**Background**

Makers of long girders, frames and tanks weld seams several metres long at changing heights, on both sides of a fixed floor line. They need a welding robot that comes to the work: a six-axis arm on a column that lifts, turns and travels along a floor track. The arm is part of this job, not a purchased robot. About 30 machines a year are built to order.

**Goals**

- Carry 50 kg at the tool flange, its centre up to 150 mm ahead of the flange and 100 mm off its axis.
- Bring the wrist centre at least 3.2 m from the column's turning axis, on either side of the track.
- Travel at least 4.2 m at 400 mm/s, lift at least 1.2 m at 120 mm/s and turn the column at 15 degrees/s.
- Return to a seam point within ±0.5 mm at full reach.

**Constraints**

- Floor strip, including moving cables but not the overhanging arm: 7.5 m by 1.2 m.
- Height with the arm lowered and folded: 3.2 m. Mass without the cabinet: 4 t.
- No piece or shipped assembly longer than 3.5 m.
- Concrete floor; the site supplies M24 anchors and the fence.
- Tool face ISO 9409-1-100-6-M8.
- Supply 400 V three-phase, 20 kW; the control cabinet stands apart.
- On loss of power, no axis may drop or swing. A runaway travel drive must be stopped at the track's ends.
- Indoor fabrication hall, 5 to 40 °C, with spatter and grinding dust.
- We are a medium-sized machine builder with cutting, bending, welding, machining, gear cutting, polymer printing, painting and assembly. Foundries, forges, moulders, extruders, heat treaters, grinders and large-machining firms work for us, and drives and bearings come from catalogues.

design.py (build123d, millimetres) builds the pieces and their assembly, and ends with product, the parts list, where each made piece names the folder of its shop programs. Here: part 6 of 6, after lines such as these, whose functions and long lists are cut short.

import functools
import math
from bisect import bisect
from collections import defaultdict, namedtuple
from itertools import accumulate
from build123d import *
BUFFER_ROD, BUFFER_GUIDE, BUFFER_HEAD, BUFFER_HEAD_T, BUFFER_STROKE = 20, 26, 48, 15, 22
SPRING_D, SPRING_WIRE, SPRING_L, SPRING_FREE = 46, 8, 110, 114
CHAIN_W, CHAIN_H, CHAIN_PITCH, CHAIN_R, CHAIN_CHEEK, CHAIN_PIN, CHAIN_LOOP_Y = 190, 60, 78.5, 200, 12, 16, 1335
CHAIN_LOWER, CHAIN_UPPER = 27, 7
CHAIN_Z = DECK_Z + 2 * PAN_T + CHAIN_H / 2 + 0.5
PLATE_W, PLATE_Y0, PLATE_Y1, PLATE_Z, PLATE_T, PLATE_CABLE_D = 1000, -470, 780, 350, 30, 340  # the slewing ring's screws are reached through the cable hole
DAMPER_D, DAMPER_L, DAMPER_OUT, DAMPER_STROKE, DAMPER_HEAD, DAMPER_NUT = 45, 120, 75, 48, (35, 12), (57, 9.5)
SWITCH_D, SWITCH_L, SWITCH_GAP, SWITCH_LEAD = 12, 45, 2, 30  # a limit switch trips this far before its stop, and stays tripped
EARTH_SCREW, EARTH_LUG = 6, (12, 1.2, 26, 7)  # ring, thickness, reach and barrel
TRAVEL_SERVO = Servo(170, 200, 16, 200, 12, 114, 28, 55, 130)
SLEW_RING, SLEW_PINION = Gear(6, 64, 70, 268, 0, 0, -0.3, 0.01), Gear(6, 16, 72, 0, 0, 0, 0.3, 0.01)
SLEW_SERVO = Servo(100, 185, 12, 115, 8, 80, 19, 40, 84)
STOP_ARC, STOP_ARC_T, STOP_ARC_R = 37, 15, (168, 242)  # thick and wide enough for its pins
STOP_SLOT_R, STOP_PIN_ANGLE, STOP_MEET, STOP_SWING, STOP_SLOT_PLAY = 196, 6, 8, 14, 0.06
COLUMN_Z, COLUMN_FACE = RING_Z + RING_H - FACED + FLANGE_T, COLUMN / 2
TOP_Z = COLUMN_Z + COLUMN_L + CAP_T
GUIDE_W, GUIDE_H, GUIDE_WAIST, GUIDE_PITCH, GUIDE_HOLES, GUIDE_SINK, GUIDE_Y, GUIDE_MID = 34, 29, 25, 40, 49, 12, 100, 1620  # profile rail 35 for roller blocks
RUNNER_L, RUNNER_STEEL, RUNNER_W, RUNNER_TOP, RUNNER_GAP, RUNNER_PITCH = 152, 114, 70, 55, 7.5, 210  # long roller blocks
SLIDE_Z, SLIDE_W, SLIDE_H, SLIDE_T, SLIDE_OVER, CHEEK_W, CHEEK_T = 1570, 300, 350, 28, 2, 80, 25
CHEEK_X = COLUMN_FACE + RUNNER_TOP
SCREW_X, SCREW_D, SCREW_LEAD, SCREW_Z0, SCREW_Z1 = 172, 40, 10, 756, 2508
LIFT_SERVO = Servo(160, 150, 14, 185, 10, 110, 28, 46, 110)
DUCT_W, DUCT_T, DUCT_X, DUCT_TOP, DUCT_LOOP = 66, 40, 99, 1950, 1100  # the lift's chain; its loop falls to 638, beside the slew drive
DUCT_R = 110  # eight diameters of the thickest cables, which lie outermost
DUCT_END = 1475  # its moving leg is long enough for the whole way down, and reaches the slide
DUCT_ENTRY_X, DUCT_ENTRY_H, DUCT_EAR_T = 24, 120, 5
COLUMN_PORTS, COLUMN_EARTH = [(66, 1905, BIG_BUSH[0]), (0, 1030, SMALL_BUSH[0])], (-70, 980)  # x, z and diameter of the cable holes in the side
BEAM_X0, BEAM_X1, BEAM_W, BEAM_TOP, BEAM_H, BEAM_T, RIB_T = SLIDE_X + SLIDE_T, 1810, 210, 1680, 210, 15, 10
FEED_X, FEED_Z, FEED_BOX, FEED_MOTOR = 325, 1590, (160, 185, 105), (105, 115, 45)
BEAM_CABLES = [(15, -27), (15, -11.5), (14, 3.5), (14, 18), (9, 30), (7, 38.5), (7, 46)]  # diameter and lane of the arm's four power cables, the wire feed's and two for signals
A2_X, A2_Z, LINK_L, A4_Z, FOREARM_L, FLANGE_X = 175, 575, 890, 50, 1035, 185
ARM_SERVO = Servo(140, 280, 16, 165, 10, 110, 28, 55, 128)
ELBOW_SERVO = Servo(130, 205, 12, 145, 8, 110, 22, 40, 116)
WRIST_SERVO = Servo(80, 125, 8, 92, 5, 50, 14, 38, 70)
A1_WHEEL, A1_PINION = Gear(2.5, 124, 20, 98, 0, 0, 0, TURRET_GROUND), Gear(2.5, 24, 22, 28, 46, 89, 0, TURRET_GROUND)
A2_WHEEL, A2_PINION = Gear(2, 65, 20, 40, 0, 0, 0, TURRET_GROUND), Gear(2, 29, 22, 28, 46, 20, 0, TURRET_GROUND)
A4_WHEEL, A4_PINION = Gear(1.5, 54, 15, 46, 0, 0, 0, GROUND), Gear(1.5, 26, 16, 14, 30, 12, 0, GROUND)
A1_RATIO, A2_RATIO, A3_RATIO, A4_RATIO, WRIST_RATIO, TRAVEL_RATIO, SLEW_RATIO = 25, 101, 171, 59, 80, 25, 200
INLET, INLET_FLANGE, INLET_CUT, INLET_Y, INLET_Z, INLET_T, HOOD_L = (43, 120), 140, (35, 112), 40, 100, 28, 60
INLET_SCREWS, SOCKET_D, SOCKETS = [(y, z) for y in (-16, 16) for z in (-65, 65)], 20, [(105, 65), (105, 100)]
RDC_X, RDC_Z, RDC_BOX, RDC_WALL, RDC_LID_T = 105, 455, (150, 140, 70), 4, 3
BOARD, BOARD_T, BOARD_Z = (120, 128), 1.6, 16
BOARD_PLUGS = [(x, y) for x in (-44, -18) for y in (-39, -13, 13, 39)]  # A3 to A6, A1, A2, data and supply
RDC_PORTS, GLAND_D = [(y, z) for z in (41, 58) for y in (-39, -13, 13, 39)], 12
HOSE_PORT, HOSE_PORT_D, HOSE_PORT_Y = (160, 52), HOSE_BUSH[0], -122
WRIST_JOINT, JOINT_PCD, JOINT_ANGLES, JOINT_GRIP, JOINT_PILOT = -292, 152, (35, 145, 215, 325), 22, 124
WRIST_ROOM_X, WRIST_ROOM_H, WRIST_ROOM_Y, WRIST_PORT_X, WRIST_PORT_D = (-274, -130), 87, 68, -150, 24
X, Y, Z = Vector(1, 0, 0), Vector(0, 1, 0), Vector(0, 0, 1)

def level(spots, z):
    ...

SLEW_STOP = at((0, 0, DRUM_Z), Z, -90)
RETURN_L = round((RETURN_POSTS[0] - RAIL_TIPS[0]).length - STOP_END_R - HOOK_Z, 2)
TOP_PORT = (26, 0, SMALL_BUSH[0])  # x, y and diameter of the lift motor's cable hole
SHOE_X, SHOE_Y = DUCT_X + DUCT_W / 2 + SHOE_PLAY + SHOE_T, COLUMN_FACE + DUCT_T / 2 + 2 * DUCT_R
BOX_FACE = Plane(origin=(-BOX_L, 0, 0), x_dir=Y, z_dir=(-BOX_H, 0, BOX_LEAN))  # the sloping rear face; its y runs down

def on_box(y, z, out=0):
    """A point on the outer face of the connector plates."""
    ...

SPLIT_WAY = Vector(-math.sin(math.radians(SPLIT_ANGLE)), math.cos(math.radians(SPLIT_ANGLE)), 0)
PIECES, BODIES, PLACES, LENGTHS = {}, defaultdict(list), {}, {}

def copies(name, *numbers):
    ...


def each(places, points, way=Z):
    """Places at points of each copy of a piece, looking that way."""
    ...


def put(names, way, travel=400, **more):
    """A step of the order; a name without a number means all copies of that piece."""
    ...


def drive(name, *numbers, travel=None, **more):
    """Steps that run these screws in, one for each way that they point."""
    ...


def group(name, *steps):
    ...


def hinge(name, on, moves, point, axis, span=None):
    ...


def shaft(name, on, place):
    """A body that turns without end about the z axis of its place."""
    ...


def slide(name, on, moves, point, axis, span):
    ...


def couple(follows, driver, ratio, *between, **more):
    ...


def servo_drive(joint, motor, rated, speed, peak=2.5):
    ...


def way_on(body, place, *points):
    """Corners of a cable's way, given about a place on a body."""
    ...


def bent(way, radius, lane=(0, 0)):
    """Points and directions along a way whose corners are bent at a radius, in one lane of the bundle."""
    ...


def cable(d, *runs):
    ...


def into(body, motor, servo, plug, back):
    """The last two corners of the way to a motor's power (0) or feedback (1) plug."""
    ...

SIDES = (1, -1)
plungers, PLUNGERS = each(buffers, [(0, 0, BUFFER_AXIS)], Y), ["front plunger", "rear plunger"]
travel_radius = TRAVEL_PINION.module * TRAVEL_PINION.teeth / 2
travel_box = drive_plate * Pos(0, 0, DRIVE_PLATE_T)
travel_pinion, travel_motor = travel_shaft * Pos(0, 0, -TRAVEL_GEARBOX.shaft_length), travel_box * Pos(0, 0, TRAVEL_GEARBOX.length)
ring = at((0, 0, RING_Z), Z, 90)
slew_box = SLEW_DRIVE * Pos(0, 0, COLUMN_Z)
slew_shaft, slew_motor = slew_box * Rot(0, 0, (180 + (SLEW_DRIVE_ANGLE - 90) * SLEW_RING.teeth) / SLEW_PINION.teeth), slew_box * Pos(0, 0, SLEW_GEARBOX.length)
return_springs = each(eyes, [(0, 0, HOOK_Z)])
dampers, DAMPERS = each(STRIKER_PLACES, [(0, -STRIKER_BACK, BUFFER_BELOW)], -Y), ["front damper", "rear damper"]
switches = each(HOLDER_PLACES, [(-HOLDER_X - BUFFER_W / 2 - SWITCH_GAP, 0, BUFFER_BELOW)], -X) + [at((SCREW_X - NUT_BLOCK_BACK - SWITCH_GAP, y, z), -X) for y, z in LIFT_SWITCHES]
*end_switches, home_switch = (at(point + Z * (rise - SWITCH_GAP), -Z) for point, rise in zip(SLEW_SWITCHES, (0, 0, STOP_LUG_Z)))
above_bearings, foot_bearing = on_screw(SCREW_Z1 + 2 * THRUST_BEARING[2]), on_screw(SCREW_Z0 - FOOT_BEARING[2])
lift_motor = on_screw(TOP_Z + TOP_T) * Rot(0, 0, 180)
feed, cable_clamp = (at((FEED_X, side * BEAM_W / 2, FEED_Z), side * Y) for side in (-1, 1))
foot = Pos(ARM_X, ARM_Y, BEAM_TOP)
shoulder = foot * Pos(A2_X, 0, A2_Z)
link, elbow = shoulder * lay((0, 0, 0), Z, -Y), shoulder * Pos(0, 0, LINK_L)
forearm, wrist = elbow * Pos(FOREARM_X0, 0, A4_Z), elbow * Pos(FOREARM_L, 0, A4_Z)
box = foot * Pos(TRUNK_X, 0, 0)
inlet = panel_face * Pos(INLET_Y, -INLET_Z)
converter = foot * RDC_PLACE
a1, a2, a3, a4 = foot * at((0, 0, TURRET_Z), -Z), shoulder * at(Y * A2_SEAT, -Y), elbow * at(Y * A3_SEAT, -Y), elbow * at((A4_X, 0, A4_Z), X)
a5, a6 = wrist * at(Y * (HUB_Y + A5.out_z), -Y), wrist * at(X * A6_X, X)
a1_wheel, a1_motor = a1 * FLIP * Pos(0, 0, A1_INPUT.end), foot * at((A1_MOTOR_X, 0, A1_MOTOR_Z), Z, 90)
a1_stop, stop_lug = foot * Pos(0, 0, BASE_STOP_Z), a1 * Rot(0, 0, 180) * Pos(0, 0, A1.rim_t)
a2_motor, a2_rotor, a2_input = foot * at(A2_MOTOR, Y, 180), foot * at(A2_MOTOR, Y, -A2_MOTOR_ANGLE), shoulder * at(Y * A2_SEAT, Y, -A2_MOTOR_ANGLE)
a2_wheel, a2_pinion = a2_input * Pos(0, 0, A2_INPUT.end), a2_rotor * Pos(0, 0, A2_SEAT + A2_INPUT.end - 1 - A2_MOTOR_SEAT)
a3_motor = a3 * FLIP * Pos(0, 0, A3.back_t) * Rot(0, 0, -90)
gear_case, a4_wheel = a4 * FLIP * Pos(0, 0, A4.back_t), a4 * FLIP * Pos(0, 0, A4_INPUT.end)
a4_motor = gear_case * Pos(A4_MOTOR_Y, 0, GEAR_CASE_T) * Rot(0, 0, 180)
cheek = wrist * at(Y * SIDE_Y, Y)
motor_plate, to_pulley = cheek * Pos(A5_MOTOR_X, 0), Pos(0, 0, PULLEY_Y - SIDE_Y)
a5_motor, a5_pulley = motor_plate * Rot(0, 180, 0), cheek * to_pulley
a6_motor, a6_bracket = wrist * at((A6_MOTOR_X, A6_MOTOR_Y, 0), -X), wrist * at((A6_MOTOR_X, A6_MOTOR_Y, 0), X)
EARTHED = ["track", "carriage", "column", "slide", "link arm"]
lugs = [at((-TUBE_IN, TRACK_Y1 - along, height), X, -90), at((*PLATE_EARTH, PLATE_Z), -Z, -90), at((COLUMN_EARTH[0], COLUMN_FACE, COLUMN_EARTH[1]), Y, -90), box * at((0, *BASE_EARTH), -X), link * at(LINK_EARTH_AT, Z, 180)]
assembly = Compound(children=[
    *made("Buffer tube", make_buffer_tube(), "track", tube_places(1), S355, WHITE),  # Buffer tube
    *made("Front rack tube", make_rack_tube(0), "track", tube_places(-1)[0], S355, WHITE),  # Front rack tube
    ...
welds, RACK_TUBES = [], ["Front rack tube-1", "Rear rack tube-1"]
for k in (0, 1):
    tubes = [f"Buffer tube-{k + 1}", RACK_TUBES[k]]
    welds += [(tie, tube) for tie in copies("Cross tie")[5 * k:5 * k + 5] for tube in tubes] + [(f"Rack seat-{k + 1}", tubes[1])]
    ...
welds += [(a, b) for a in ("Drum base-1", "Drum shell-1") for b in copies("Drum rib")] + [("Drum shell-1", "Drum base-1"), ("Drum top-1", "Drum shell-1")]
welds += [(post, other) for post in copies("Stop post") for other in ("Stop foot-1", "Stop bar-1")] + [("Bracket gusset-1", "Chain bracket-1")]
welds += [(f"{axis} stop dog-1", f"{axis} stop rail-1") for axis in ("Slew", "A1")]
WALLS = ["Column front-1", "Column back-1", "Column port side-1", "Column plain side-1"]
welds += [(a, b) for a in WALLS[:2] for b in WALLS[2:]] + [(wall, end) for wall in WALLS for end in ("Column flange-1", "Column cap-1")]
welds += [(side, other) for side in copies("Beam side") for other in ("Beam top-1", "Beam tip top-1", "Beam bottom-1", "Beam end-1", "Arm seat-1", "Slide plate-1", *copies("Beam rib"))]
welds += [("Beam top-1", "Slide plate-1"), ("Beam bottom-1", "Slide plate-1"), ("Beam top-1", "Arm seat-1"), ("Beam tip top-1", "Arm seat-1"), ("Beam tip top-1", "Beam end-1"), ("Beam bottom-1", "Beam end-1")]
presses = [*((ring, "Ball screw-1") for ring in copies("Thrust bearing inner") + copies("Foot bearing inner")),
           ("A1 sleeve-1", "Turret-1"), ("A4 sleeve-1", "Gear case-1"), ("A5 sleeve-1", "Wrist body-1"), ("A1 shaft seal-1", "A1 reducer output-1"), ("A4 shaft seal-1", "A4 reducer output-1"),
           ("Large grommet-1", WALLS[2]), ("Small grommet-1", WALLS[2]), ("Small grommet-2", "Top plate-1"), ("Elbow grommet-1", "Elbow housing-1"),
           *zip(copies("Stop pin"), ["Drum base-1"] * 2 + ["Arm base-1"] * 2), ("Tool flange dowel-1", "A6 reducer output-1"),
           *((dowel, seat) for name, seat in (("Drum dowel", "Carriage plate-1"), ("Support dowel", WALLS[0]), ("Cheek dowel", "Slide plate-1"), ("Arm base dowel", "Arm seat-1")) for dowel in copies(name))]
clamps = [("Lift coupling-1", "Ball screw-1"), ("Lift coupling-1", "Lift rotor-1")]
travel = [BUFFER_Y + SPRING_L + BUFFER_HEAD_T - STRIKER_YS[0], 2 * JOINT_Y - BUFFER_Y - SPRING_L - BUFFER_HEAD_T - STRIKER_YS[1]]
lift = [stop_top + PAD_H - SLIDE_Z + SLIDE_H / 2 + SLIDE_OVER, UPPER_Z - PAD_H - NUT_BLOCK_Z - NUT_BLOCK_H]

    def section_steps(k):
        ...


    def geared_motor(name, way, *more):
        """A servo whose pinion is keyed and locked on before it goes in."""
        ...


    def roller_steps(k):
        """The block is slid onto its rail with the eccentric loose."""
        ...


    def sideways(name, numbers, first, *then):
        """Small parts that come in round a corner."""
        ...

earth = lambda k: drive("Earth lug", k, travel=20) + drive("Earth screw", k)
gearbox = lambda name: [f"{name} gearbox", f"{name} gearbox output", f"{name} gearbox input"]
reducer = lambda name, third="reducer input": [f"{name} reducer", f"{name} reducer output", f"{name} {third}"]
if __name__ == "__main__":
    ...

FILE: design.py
    bearing = lambda name, *numbers: copies(f"{name} bearing outer", *numbers) + copies(f"{name} bearing inner", *numbers)
    covered = [k + 1 for k, z in enumerate(PLACES["Guide screw"]) if abs(z.position.Z - SLIDE_Z) < RUNNER_PITCH]
    order = group(
        "machine",
        section_steps(0), put("@front section", Z), section_steps(1), put("@rear section", Z), drive("Splice plate"), drive("Splice screw"),
        *[drive(name) for name in ("Front rail", "Long rail", "Short rail", "Rear rail", "Rail screw")], put(copies("Rack", 1, 3, 5), Z), put(copies("Rack", 2, 4, 6), Z), drive("Rack screw"),
        put(copies("Rack cover", 1, 3, 4, 5, 6), Z), drive("Rack cover screw", *range(1, 4), *range(7, 19)),
        put(copies("Deck pan", 1, 3), Z), put(copies("Deck pan", 2, 4), Z), put(copies("Chain tray", 1, 3), Z), put(copies("Chain tray", 2, 4), Z), put("Tray washer", Z), drive("Tray screw"), put("Chain fixed end", Z, 80), drive("Fixed end screw"), earth(1),
        *[step for k in (1, 2) for step in (
            group(f"buffer {k}", put(copies("Buffer block", k), Z), drive("Buffer spring", k, travel=150), drive("Buffer plunger", k, travel=300), drive("Plunger washer", k), drive("Plunger screw", k)), put(f"@buffer {k}", Z))],
        drive("Buffer screw"),
        *[roller_steps(k) for k in range(1, 7)],
        *[group(f"striker {k}", put(copies("Striker", k), Z), put([f"Damper-{k}", f"Damper rod-{k}"], way, 200), drive("Damper nut", 2 * k - 1, 2 * k, travel=110)) for k, way in ((1, -Y), (2, Y))],
        group("carriage", put("Carriage plate", Z), put("Drum dowel", Z, 60), put("@striker 1", -Z, 100), put("@striker 2", -Z, 100), drive("Striker screw"),
              put("Switch holder", -Z, 100), drive("Holder screw"), drive("Limit switch", 1, 2), earth(2)),
        put("@carriage", Z), drive("Block screw"), drive("Eccentric set screw"),
        *[sideways("Rail scraper", range(k, k + 3), way * 10, out * 200) for k, way, out in ((1, -Y, X), (4, Y, -X), (7, Y, X), (10, -Y, -X))],         *[sideways("Rail scraper screw", range(a, b), way * 16, out * 200) for a, b, way, out in ((1, 7, -Y, X), (7, 13, Y, -X), (13, 22, Y, X), (22, 31, -Y, -X))],
        group("bracket", put("Chain bracket", Y), put("Bracket gusset", Y, 150)), put("@bracket", Y), drive("Bracket screw"), put("Energy chain", Y, 2200, in_place="threaded"), drive("Chain screw"),
        group("travel drive", put(gearbox("Travel"), Z), put("Travel pinion", -Z, 150), drive("Travel set screw"), put("Drive plate", -Z, 150), drive("Travel gearbox screw")), put("@travel drive", Z),
        put("Pull block", Z), drive("Pull block screw"), drive("Backlash adjusting screw"), put("Drive washer", Z, 20), drive("Drive screw"), put(["Travel servo", "Travel rotor"], Z), drive("Travel servo screw"),
        sideways("Rack cover", (2,), X * -6, Z * 20, Y * 1400), drive("Rack cover screw", 4, 5, 6),
        *[group(f"{axis} stop", put(f"{axis} stop rail", Z), put(f"{axis} stop dog", Z), *more) for axis, more in (("Slew", drive("Spring post", 1, 2)), ("A1", []))],
        group("drum", put("Drum base", Z), put("Drum shell", Z), put("Drum rib", Z), put("Drum top", Z), {"put": ["@Slew stop"], "path": [[0, 0, 1], [0, 150, 0], [0, 0, -150]]},
              sideways("Stop pin", (1, 2), Z * 41, Y * 120, Z * -150), [sideways("Spring post", [k], Z * 12, X * -100 * side, Z * -100) for k, side in ((3, -1), (4, 1))],
              put("Return spring", -Z, 100, in_place="threaded"), put(["Home switch", *copies("Limit switch", 5, 6)], -Z, 120)),
        group("column", put("Column flange", Z), put(WALLS[:2], Z), put(WALLS[2], Y), put(WALLS[3], -Y), put("Column cap", Z),
              put(copies("Limit switch", 3, 4), X, 200), put("Support dowel", X, 40), drive("Large grommet"), drive("Small grommet", 1), earth(3),
              put("Slew guard", -Z, 150), drive("Slew guard screw"),
              put(["Slewing ring gear", "Slewing ring inner"], -Z, 120), put("Slew stop hub", -Z, 100), drive("Ring inner screw"), put("@drum", -Z), drive("Ring gear screw"),
              sideways("Slew stop lug", (), Y * -75, Z * -150), drive("Slew lug screw")),
        put("@column", Z, 600), drive("Drum screw"), put(gearbox("Slew"), Z, 150), drive("Mesh set screw"), drive("Slew gearbox screw"), put(["Slew servo", "Slew rotor"], Z), drive("Slew servo screw"), put("Lift chain", Y), drive("Lift chain screw"),
        *[put(copies("Guide rail", k) + copies("Guide block", 2 * k - 1, 2 * k), Z, 2200) for k in (1, 2)], drive("Guide screw", *(k + 1 for k in range(2 * GUIDE_HOLES) if k + 1 not in covered)),
        drive("Guide screw", *covered, aside={name: [0, 0, 2 * RUNNER_PITCH] for name in copies("Guide block")}), put("Slide cheek", X), drive("Cheek screw"),
        group("lift stop", put("Stop foot", Z), put("Stop post", Z), put("Stop bar", Z), drive("Lift buffer")), put("@lift stop", Z, 100), drive("Stop foot screw"),
        group("lift screw", put(["Ball screw", "Ball nut"], Z), put("Nut block", Z, 1000), drive("Ball nut screw"), put("Upper support", Z, 150), put(bearing("Thrust", 1), Z, 120), put(bearing("Thrust", 2), Z, 120),
              put("Bearing cap", Z, 100), drive("Cap screw"), put("Bearing lock nut", Z, 100), drive("Upper buffer"), put("Lift key", -X, 20), put("Lift coupling", Z, 100),
              put(bearing("Foot"), -Z, 60), put("Foot circlip", -Z, 30), put("Lower support", -Z, 60)),
        put("@lift screw", X), drive("Support screw"), put("Top plate", Z), drive("Top plate screw"), drive("Small grommet", 2), put(["Lift servo", "Lift rotor"], Z), drive("Lift servo screw"),
        group("beam", put("Beam bottom", Z), put("Beam rib", Z), put(copies("Beam side", 1), Y), put(copies("Beam side", 2), -Y), put("Beam top", Z), put("Beam tip top", Z), put("Arm seat", Z), put("Beam end", X), put("Slide plate", -X)),
        put("@beam", X), [sideways("Slide screw", range(k, k + 6), X * 60, Y * 400 * side) for k, side in ((1, -1), (7, 1))], put("Cheek dowel", X, 60), drive("Nut block screw"), put("Wire feed drive", -Y), drive("Feed screw"),
        put("Cable clamp", Y, 60), drive("Cable clamp washer"), drive("Cable clamp screw"), put("Chain carrier", Y, 300), drive("Carrier screw"), put("Chain end bracket", Y, 100), drive("End bracket screw"), put("Arm base dowel", Z, 50),
        group("A1 gearing", put(reducer("A1"), Z), put("A1 O-ring", Z, 100), put("A1 shaft seal", -Z, 60), put("A1 wheel", Z, 100), drive("A1 wheel screw")),
        group("base", put("Arm base", Z), put("@A1 stop", Z, 50), drive("Stop pin", 3, 4)),
        group("arm foot", put("Turret", Z), put("A1 sleeve", -Z, 200), put("@A1 gearing", -Z, 200), drive("A1 rim screw"), put("A1 stop lug", -Z, 60), drive("Stop lug screw"), put("@base", -Z, 200), drive("A1 output screw")),
        put("@arm foot", Z), drive("Arm base screw"), earth(4),
        put("Connector box", -X, 150), drive("Connector box washer", travel=150), drive("Connector box screw", travel=150),
        group("inlets", put("Inlet plate", Z), put(["Motor inlet", "Motor plug hood"], BOX_FACE.z_dir, 60), drive("Inlet screw"), drive("Inlet nut"), drive("Signal socket"), drive("Socket nut")),
        put("@inlets", BOX_FACE.z_dir, 60), put("Blank plate", BOX_FACE.z_dir, 60), drive("Connector plate screw"),
        geared_motor("A1", Z, put("Servo O-ring-1", -Z, 100)), put("@A1 motor", Z, 500),
        group("A2 gearing", put(reducer("A2"), -Y), put("A2 O-ring", Y, 200), put("A2 wheel", Y, 60), drive("A2 wheel screw")), put("@A2 gearing", -Y), drive("A2 rim screw"),
        geared_motor("A2", Y, put("Servo O-ring-2", -Y, 100)), put("@A2 motor", Y), drive("Arm servo screw"),
        drive("Level plug"), put("Hose guide", -Y), drive("Hose guide screw"), drive("Rubber buffer"), put("Converter box", Y), drive("Converter box screw"), drive("Cable gland"), drive("Gland nut", travel=15), put("Resolver board", Y), drive("Board screw"), put("Lid gasket", Y), put("Converter lid", Y), drive("Lid screw"),
        put("Centre O-ring-1", -Y, 30), put("Link arm", -Y), drive("A2 output screw"), drive("Plug screw", *range(1, 7)), earth(5),
        group("A4 gearing", put(reducer("A4"), X), put("A4 wheel", -X, 60), drive("A4 wheel screw"), put("Gear case O-ring", -X, 60)), geared_motor("A4", -X, put("A4 servo O-ring", X, 60)),
        group("A4 drive", put("Gear case", X), put("@A4 motor", -X, 80), drive("Wrist servo screw", 1, 2, 3, 4)),
        group("A3 motor", put(["A3 servo", "A3 rotor"], Y), put("Servo O-ring-3", -Y, 100)),
        group("A3 drive", put(reducer("A3"), Y), put("@A3 motor", Y, 100), drive("A3 servo screw"), put("Centre O-ring-2", -Y, 30)),
        group("elbow", put("Elbow housing", Z), put("@A4 gearing", X), drive("A4 rim screw"), {"put": ["@A4 drive"], "path": [[-30, 0, 0], [-100, -30, -20], [*(SPLIT_WAY * 500)]]}, drive("Gear case screw"),
              put("A4 sleeve", X, 150), put("A4 shaft seal", X, 60), drive("Plug screw", 7, 8), drive("Elbow grommet"), put("@A3 drive", -Y, 500), drive("A3 rim screw")),
        put("@elbow", Y), drive("A3 output screw"), put("Elbow cover", SPLIT_WAY), drive("Elbow cover screw"), put("Forearm", X), put("Clamp ring", X, 450), drive("A4 output screw"),
        group("A5 motor", put(["A5 servo", "A5 rotor"], Y), put("Motor plate", Y, 80), drive("Wrist servo screw", 5, 6, 7, 8), put("Small pulley-1", Y, 80), drive("Pulley set screw", 1)),
        group("A6 motor", put(["A6 servo", "A6 rotor"], X), put("Small pulley-2", X, 80), drive("Pulley set screw", 2), put("Motor bracket", X, 80), put("Nut plate", X, 60), drive("A6 servo screw", travel=140)),
        group("A6 gearing", put(reducer("A6", "wave generator"), X), put("Small pulley-3", -X, 80), drive("Pulley set screw", 3)),
        group("wrist", put("Wrist housing", X), put(reducer("A5", "wave generator"), Y, 150), drive("A5 rim screw"), sideways("Wrist body", (), Y * -6, X * 400), drive("A5 output screw", travel=120), put("A5 sleeve", Y, 120), put("A5 pulley", Y, 60), drive("A5 pulley screw"),
              put("@A5 motor", Y, 250), put("A5 belt", Y, in_place="threaded"), drive("Motor plate screw"), put("Belt cover", Y, 100), drive("Belt cover screw", travel=80),
              put("@A6 gearing", X, 100), drive("A6 rim screw"), put("Tool flange dowel", X, 30), put("Tool flange", X, 60), drive("Tool flange screw"),
              put("@A6 motor", -Y, 150), put("A6 belt", -Y, in_place="threaded"), drive("Motor bracket screw", travel=130), put("Motor pod", -Y, 150), drive("Pod screw", travel=130)),
        put("@wrist", X), [sideways("Wrist joint screw", pair, X * -45, Y * 150 * side) for side, pair in ((1, (1, 4)), (-1, (2, 3)))])["steps"]

    # Supply, all from the cabinet, which is left out. It has the main switch and a breaker for each drive; its stop buttons cut all drives and close the brakes, on two channels.
    #   A speed monitor reads the travel's encoder apart from the drive, and above 550 mm/s it cuts that drive within 50 ms. The controller caps the joint draw of the nine axes at 18 kW.
    #   400 V 3~, 32 A: one servo drive for each motor. Each power cable also carries the motor's earth and its 24 V brake.
    #     travel 18 A peak, cable 12; slew 14 A, cable 10; lift 18 A, cable 12; wire feed 3 A, cable 9 with its encoder;
    #     A1 and A2, 20 A each, with peaks of 50 A and 41 A: cables 15 of 4 x 4 mm2 and a brake pair, for 90 C, from the cabinet to the inlet and on to the motors; each bears 23 A among the others in the closed chain;
    #     A3, 11 A and 28 A peak: a cable 14 of 4 x 2.5 mm2 and a pair to the inlet; A4 to A6, 7 A peak: one cable 14 of 18 x 0.75 mm2;
    #     from the inlet these twist with the axes, as single PTFE cores of the same sections in braids: 9 for A3, and 7 for each of A4 to A6.
    #   Earth, cables 6: from the cabinet to the lugs of carriage and column, and from the inlet to those of arm base and link arm.
    #   24 V: a 10 A fuse for the nine brakes; a 2 A fuse for six limit switches and the home switch, cables 5, to the cabinet's inputs; a 2 A fuse for the resolver board, 0.3 A, by the upper signal socket.
    #   Feedback: three absolute encoders, cables 8, to their drives; six resolvers, cables 5, to the board, which sends RS-485 by the lower socket.
    #     The board counts the motors' turns. When the supply falls, its supercapacitors keep it counting for 2 s, and the brakes stop the arm in 0.65;
    #     it then writes the counts to its FRAM and marks them valid. Without that mark the controller asks for the arm to be mastered.
    here = Pos()
    chain_top, loop_end, chain_end = CHAIN_Z + 2 * CHAIN_R, CHAIN_LOOP_Y + CHAIN_R, CHAIN_LOOP_Y - CHAIN_LOWER * CHAIN_PITCH
    in_chain = lambda x, row=0: bent(way_on("carriage", here, (x, chain_end + 10, CHAIN_Z), (x, loop_end, CHAIN_Z), (x, loop_end, chain_top), (x, 1000, chain_top)), CHAIN_R, (0, row - 1.5))
    under_plate = lambda x, row=0: in_chain(x, row) + bent(way_on("carriage", here, (x, 960, chain_top), (x, 845, chain_top), (x, 845, 300), (x, 600, 300)), 70, (0, row))
    up_column = lambda lane, column_lane: under_plate(*lane) + bent(way_on("carriage", here, (0, 250, 300), (0, 0, 300)) + way_on("column", here, (0, 0, 880)), 85, column_lane)
    duct_y, beam_z, (port_x, port_z, port_d) = COLUMN_FACE + DUCT_T / 2, BEAM_TOP - BEAM_H / 2, COLUMN_PORTS[0]
    rear = lambda y, z, *outs: way_on("slide", box, *[on_box(y, z, out) for out in outs])
    to_lug = lambda k: way_on(EARTHED[k], lugs[k], *[(EARTH_LUG[2] + back, 0, EARTH_LUG[3] / 2) for back in (30, 0)])

    def to_beam(k, start, duct, corners, end):
        """Up the column, through the lift chain in the lane duct and through the clamp, and by corners in at the beam's first window."""
        (d, lane), (u, v) = BEAM_CABLES[k], duct
        y, z, x, over = (BEAM_W + d) / 2, beam_z - lane, port_x + 0.85 * u + 0.25 * v - 4, port_z + 14 + v
        entry = (x, 40 - v, 1400), (x, 40 - v, over), (x, duct_y + v, over), *[(DUCT_X + u, duct_y + v, DUCT_TOP - DUCT_ENTRY_H + rise) for rise in (10, -20)]
        return cable(d, start, bent(way_on("column", here, *entry), 45),
                     bent(way_on("column", here, *[(DUCT_X + u, *spot) for spot in ((duct_y + v, 1700), (duct_y + v, DUCT_LOOP - DUCT_R + v), (SHOE_Y - v, DUCT_LOOP - DUCT_R + v), (SHOE_Y - v, DUCT_END - 10))]), DUCT_R - v),
                     bent(way_on("slide", here, (DUCT_X + u, SHOE_Y - v, DUCT_END), (DUCT_X + u, SHOE_Y - v, z), (330, y, z), (420, y, z)), max(4 * d, 45)),
                     bent(way_on("slide", here, (480, y, z), *[(x, y if side is None else side, z + rise) for x, side, rise in corners]) + end, 4 * d))

    cables = [to_beam(k, up_column((2.1 * a, b), (a, b)), duct, [(600, None, 0), (750 + b, a, 0)], way_on("slide", here, (750 + b, a, 1812 - b)) + rear(INLET_Y + a, INLET_Z - b, 190, INLET_T + HOOD_L + 22))
              for k, (a, b, duct) in enumerate(((-8, -8, (-16, -9)), (8, -8, (0, -9)), (-8, 8, (15.5, -9)), (8, 8, (-14, 7))))]
    cables.append(to_beam(4, up_column((-30, 8), (-21, 6)), (-1.5, 5), [(600, None, 0), (600, -159, 0)], way_on("slide", feed, (220, -25, 54), (FEED_BOX[0] / 2 + 85, -25, 54))))
    cables += [to_beam(k, up_column((x, 8), (x - 9, 10)), (u, 4), [(605, None, 0), (650, None, 25), (685, None, 25), (785, y, 25)], way_on("slide", here, (785, y, BEAM_TOP + socket[1] + 25)) + rear(*socket, 90, 22))
               for k, x, u, y, socket in ((5, 29, 7.5, 20, SOCKETS[0]), (6, 37, 15, 30, SOCKETS[1]))]
    for plug, d, x in ((0, 12, -68), (1, 8, -78)):
        cables.append(cable(d, in_chain(x), bent(way_on("carriage", here, (x, 900, chain_top), (x, 730 - 30 * plug, chain_top)) + into("carriage", travel_motor, TRAVEL_SERVO, plug, 80), 40)))
    out_of_column = lambda u, y: way_on("column", here, (u, 0, 970), (u, 0, COLUMN_PORTS[1][1]), (u, y, COLUMN_PORTS[1][1]))
    for plug, d, x, lane, u in ((0, 10, -41, (-10, 22), 7), (1, 8, -51, (-20, 20), -2)):
        cables.append(cable(d, up_column((x, 8), lane), bent(out_of_column(u, 375) + into("column", slew_motor, SLEW_SERVO, plug, 54), 35)))
    for plug, d, x, lane in ((0, 12, -32, (-22, -8)), (1, 8, 30, (20, -6))):
        y = 5 - 11 * plug
        cables.append(cable(d, up_column((x, -8), lane), bent(way_on("column", here, (TOP_PORT[0], y, 1300), (TOP_PORT[0], y, TOP_Z + 30)) + into("column", lift_motor, LIFT_SERVO, plug, 50), 38)))
    switch_end = lambda place, body: way_on(body, place, (0, 0, SWITCH_L + 40), (0, 0, SWITCH_L))
    for k, x, corners in ((0, 56, [(56, switches[0].position.Y)]), (1, 62, [(62, 520), (switches[1].position.X - SWITCH_L - 40, 520)])):
        cables.append(cable(5, under_plate(x, -8), bent(way_on("carriage", here, *level([(x, 570), *corners], 292)) + switch_end(switches[k], "carriage"), 20)))
    for place, x, row, z in ((end_switches[0], 50, -8, 308), (end_switches[1], -44, -8, 292), (home_switch, 45, 8, 338)):
        tail = (place * Pos(0, 0, SWITCH_L)).position
        cables.append(cable(5, under_plate(x, row), bent(way_on("carriage", here, (x, 400, z), (x, tail.Y, z), (tail.X, tail.Y, z), tail), 20)))
    cables += [cable(5, up_column((x, -8), (17, v)), bent(way_on("column", here, (47, 30 + v, 960)) + switch_end(switches[k], "column"), 20)) for k, x, v in ((2, 38, 17), (3, 44, -17))]
    cables += [cable(6, under_plate(62, 8), bent(way_on("carriage", here, (62, 570, 308), (62, 540, 308)) + to_lug(1), 20)),
               cable(6, up_column((-60, 8), (-31, 12)), bent(out_of_column(-9, 170) + way_on("column", here, (-30, 160, 1080), (COLUMN_EARTH[0], 140, 1080)) + to_lug(2), 19))]

    glands = each(converter, [(-RDC_BOX[0] / 2, y, z) for y, z in RDC_PORTS], -X)
    from_board = lambda k: bent(way_on("turret", converter, *[(BOARD_PLUGS[k][0], RDC_PORTS[k][0], z) for z in (BOARD_Z + BOARD_T + 7, RDC_PORTS[k][1] + 0.1)]) + way_on("turret", glands[k], (0, 0, 22)), 15)
    through_a1 = lambda lane: bent(way_on("slide", foot, (-190, 15, 78), (0, 0, 78)) + way_on("turret", foot, (0, 0, 310)), 60, lane)
    from_inlet = lambda k, lane: bent(way_on("slide", inlet, *[(8 - 16 * (k % 2), 22 - 16 * (k // 2), z) for z in (-20, -40)]), 0) + through_a1(lane)
    in_link = lambda lane: bent(way_on("turret", foot, (-6, -70, 388), (-6, -287, 388)) + way_on("link arm", link, (0, 18, 283), (110, 16, 220), (450, 25, 237), (825, 10, 240), (LINK_L + 5, 0, 308))
                                + way_on("elbow", elbow, (HOSE_PORT[0], -308, HOSE_PORT[1]), (HOSE_PORT[0], -92, HOSE_PORT[1])), 42, lane)
    on_axis = lambda lane: bent(way_on("elbow", elbow, (HOSE_PORT[0], -45, A4_Z), (HOSE_PORT[0], 0, A4_Z)) + way_on("forearm", wrist, (WRIST_JOINT - 130, 0, 0)), 30, lane)

    def onward(axis, plug):
        """From the elbow's port to a motor."""
        z = 8 * plug - 4
        if axis == 3:
            return bent(way_on("elbow", elbow, (HOSE_PORT[0], -45, 55), (HOSE_PORT[0], -12, 55), (75, -12, 131)) + into("elbow", a3_motor, ELBOW_SERVO, plug, 44), 28)
        if axis == 4:
            return bent(into("elbow", a4_motor, WRIST_SERVO, plug, 6), 0)
        if axis == 5:
            return on_axis((-4, z)) + bent(into("forearm", a5_motor, WRIST_SERVO, plug, 25), 0)
        corners = [(-335, -25), (-281, -25), (-263, -58), (WRIST_PORT_X, -58), (WRIST_PORT_X, 115), (0, 115)]
        return on_axis((4, z)) + bent(way_on("forearm", wrist, *[(x, y, z) for x, y in corners]) + way_on("wrist", wrist, (0, 10, z)), 22) + bent(into("wrist", a6_motor, WRIST_SERVO, plug, 10), 0)

    for k, (motor, lane, corners) in enumerate(((a1_motor, (12, -12), [(12, 12, 410), (-150, 170, 470)]), (a2_motor, (24, 0), [(0, 24, 390), (-40, 200, 390)]))):
        cables.append(cable(BEAM_CABLES[k][0], from_inlet(k, lane), bent(way_on("turret", foot, (*corners[0][:2], 340), *corners) + into("turret", motor, ARM_SERVO, 0, 75), 45)))
        cables.append(cable(5, from_board(k + 4), bent(way_on("turret", glands[k + 4], (0, 0, 30), (0, 0, 70)) + into("turret", motor, ARM_SERVO, 1, 50), 20)))
    for axis, d, lane, side in ((3, 9, (-4, -4), (-10, 3)), (4, 7, (4, -5), (10, -1)), (5, 7, (-4, 4), (-1, -11)), (6, 7, (4, 3), (0, 10))):
        cables.append(cable(d, from_inlet(axis - 1, (2 * lane[0] - 14, 2 * lane[1])), in_link(lane), onward(axis, 0)))
        cables.append(cable(5, from_board(axis - 3), bent(way_on("turret", glands[axis - 3], (0, 0, 28), (0, 0, 52)) + way_on("turret", foot, (-30, 10, 395), (-14, -25, 390)), 18), in_link(side), onward(axis, 1)))
    cables += [cable(6, bent(way_on("slide", inlet, (0, 40, -20), (0, 40, -50)) + to_lug(3), 20)),
               cable(6, from_inlet(6, (-8, 20)), bent(way_on("turret", foot, (8, -70, 400), (8, -287, 400)) + way_on("link arm", link, (-50, 50, 283), (-75, -50, 215)) + to_lug(4), 20))]
    for k, socket in enumerate(SOCKETS):
        from_socket = bent(rear(*socket, -10, -25), 0) + bent(way_on("slide", foot, (-310, 78, 70 + 20 * k), (-285, 72, 72 + 16 * k)), 0) + through_a1((10 + 8 * k, 16))
        outward = bent(way_on("turret", foot, (-16, 10 + 8 * k, 350), (-16, 10 + 8 * k, 375)) + way_on("turret", glands[k + 6], (0, 0, 60), (0, 0, 30)), 16)
        cables.append(cable(5, from_socket, outward, [(body, point, -leg) for body, point, leg in from_board(k + 6)[::-1]]))

    product = {
        "name": "Cantilever welding robot: six-axis arm on a lifting, slewing column and a linear track",
        "yearly": 30,
        "pieces": PIECES,
        "bodies": dict(BODIES),
        "joins": [[a, b, how] for how, pairs in (("weld", welds), ("press", presses), ("clamp", clamps)) for a, b in pairs],
        "joints": [
            slide("travel", "track", "carriage", (0, 0, PLATE_Z), Y, travel),
            hinge("slew", "carriage", "column", ring.position, Z, [-180, 180]),
            hinge("slew stop", "carriage", "slew stop", SLEW_STOP.position + Z * STOP_ARC_T / 2, Z, [-STOP_SWING, STOP_SWING]),
            slide("lift", "column", "slide", (CHEEK_X, 0, SLIDE_Z), Z, lift),
            hinge("A1", "slide", "turret", a1.position, Z, [-185, 185]),
            hinge("A1 stop", "slide", "A1 stop", a1_stop.position + Z * STOP_ARC_T / 2, Z, [-STOP_SWING, STOP_SWING]),
            hinge("A2", "turret", "link arm", shoulder.position, Y, [-85, 150]),
            hinge("A3", "link arm", "elbow", elbow.position, Y, [-210, 75]),
            hinge("A4", "elbow", "forearm", forearm.position, X, [-180, 180]),
            hinge("A5", "forearm", "wrist", wrist.position, Y, [-125, 125]),
            hinge("A6", "wrist", "flange", a6.position, X, [-350, 350]),
            *[slide(name, "track", name, place.position, Plane(place).z_dir, [-BUFFER_STROKE, 0]) for name, place in zip(PLUNGERS, plungers)],
            *[slide(name, "carriage", name, place.position, Plane(place).z_dir, [-DAMPER_STROKE, 0]) for name, place in zip(DAMPERS, dampers)],
            shaft("travel pinion", "carriage", travel_box), shaft("travel rotor", "carriage", travel_motor), shaft("slew pinion", "column", slew_box), shaft("slew rotor", "column", slew_motor),
            shaft("lift screw", "column", above_bearings), shaft("A1 input", "turret", a1_wheel), shaft("A1 rotor", "turret", a1_motor), shaft("A2 input", "turret", a2_wheel), shaft("A2 rotor", "turret", a2_motor),
            shaft("A3 rotor", "elbow", a3_motor), shaft("A4 input", "elbow", a4_wheel), shaft("A4 rotor", "elbow", a4_motor), shaft("A5 input", "forearm", cheek), shaft("A5 rotor", "forearm", motor_plate),
            shaft("A6 input", "wrist", a6), shaft("A6 rotor", "wrist", a6_bracket)],
        # Travel and lift end where the buffers are first touched; a crash runs on into their stroke. A1 and the slew have their trailing stops just beyond their ranges, and the slew's works its two limit switches; the controller ends the other axes.
        "stops": [
            *[{"joint": "travel", "at": travel[k], "between": [f"Damper rod-{k + 1}", f"Buffer plunger-{k + 1}"]} for k in (0, 1)],
            *[{"joint": name, "at": stroke, "between": [f"Damper rod-{k + 1}", f"Damper-{k + 1}"]} for k, name in enumerate(DAMPERS) for stroke in (0, -DAMPER_STROKE)],
            {"joint": "lift", "at": lift[0], "between": ["Slide plate-1", "Lift buffer-1"]}, {"joint": "lift", "at": lift[1], "between": ["Nut block-1", "Upper buffer-1"]},
            *[{"joint": joint, "at": side * STOP_SWING, "between": [rail, f"Stop pin-{k}"]} for joint, rail, first in (("slew stop", "Slew stop rail-1", 1), ("A1 stop", "A1 stop rail-1", 3)) for k, side in enumerate(SIDES, first)],
            *[{"joint": name, "at": stroke, "between": [f"{piece}-{k + 1}", f"Buffer block-{k + 1}"]} for k, name in enumerate(PLUNGERS) for stroke, piece in ((0, "Plunger washer"), (-BUFFER_STROKE, "Buffer plunger"))]],
        "followers": [{"joint": joint, "between": [f"{axis} stop dog-1", f"{axis} stop lug-1"], "pushed": True} for joint, axis in (("slew stop", "Slew"), ("A1 stop", "A1"))],
        "couples": [
            couple("travel pinion", "travel", math.degrees(1 / travel_radius), "Travel pinion", "Rack-2"),
            couple("travel rotor", "travel pinion", TRAVEL_RATIO, "Travel gearbox input", "Travel gearbox output", unit=True),
            couple("slew pinion", "slew", SLEW_RING.teeth / SLEW_PINION.teeth, "Slew gearbox output", "Slewing ring gear"),
            couple("slew rotor", "slew pinion", SLEW_RATIO, "Slew gearbox input", "Slew gearbox output", unit=True),
            couple("lift screw", "lift", -360 / SCREW_LEAD, "Ball screw", "Ball nut", unit=True),
            couple("A1 input", "A1", A1_RATIO, "A1 reducer input", "A1 reducer output", unit=True),
            couple("A1 rotor", "A1 input", -A1_WHEEL.teeth / A1_PINION.teeth, "A1 pinion", "A1 wheel"),
            couple("A2 input", "A2", A2_RATIO, "A2 reducer input", "A2 reducer output", unit=True),
            couple("A2 rotor", "A2 input", -A2_WHEEL.teeth / A2_PINION.teeth, "A2 pinion", "A2 wheel"),
            couple("A3 rotor", "A3", -A3_RATIO, "A3 reducer input", "A3 reducer output", unit=True),
            couple("A4 input", "A4", A4_RATIO, "A4 reducer input", "A4 reducer output", unit=True),
            couple("A4 rotor", "A4 input", -A4_WHEEL.teeth / A4_PINION.teeth, "A4 pinion", "A4 wheel"),
            couple("A5 input", "A5", -WRIST_RATIO, "A5 wave generator", "A5 reducer output", unit=True),
            couple("A5 rotor", "A5 input", None, "Small pulley-1", "A5 pulley", belt="A5 belt-1"),
            couple("A6 input", "A6", -WRIST_RATIO, "A6 wave generator", "A6 reducer output", unit=True),
            couple("A6 rotor", "A6 input", None, "Small pulley-2", "Small pulley-3", belt="A6 belt-1")],
        "springs": [
            *[{"copy": f"Buffer spring-{k + 1}", "from": ["track", [*place.position]], "to": [name, [*(place * Pos(0, 0, SPRING_L)).position]]} for k, (name, place) in enumerate(zip(PLUNGERS, plungers))],
            *[{"copy": f"Return spring-{k + 1}", "from": ["carriage", [*(place * Pos(0, 0, RETURN_L)).position]], "to": ["slew stop", [*place.position]]} for k, place in enumerate(return_springs)]],
        # Rated output is motor torque x ratio x efficiency: 0.9 for rack and screw, 0.85 slew, 0.8 cycloidal, about 0.7 strain wave. A5's peak is that of its gear, and A2's is capped by its drive.
        # At full reach with 50 kg, the brakes of A1 and the travel put 8,040 N m on the slew, and A1's peak at full speed would put 9,490, which the controller limits to 8,000. The slew's brake holds 10,400, and its drive peaks at 10,000.
        "drives": [
            servo_drive("travel", "Travel", 4700, 500), servo_drive("slew", "Slew", 4350, 20, 2.3), servo_drive("lift", "Lift", 11300, 150),
            servo_drive("A1", "A1", 2050, 180), servo_drive("A2", "A2", 3620, 159, 2.04), servo_drive("A3", "A3", 1500, 175),
            servo_drive("A4", "A4", 220, 250), servo_drive("A5", "A5", 210, 250, 1.85), servo_drive("A6", "A6", 135, 360)],
        "tools": [{"on": "Tool flange-1", "at": [*(wrist * Pos(FLANGE_X, 0, 0)).position], "payload_kg": 50}],
        "cables": cables,
        "order": order,
        "show": [
            {"move": {"travel": 900, "slew": 15, "lift": -450, "A1": -20, "A2": 30, "A3": 10, "A5": 45}, "seconds": 1.5},
            {"move": {"travel": 2600, "A1": 15, "A4": 30, "A6": 120}, "seconds": 2, "steady": True},
            {"move": {"slew": -50, "lift": 450, "A1": 40, "A2": -15, "A3": -20, "A4": -60, "A5": -40, "A6": -90}, "seconds": 1.5},
            {"move": {name: 0 for name in ("travel", "slew", "lift", "A1", "A2", "A3", "A4", "A5", "A6")}, "seconds": 2}],
        "stands": False,
        "mounted": copies("Foot"),  # by floor anchors, which the site supplies
        "spec": {"grams": 3200000, "volts": 400, "watts": 20000, "mates": [["Tool flange-1", "PCD 100"]]},
    }
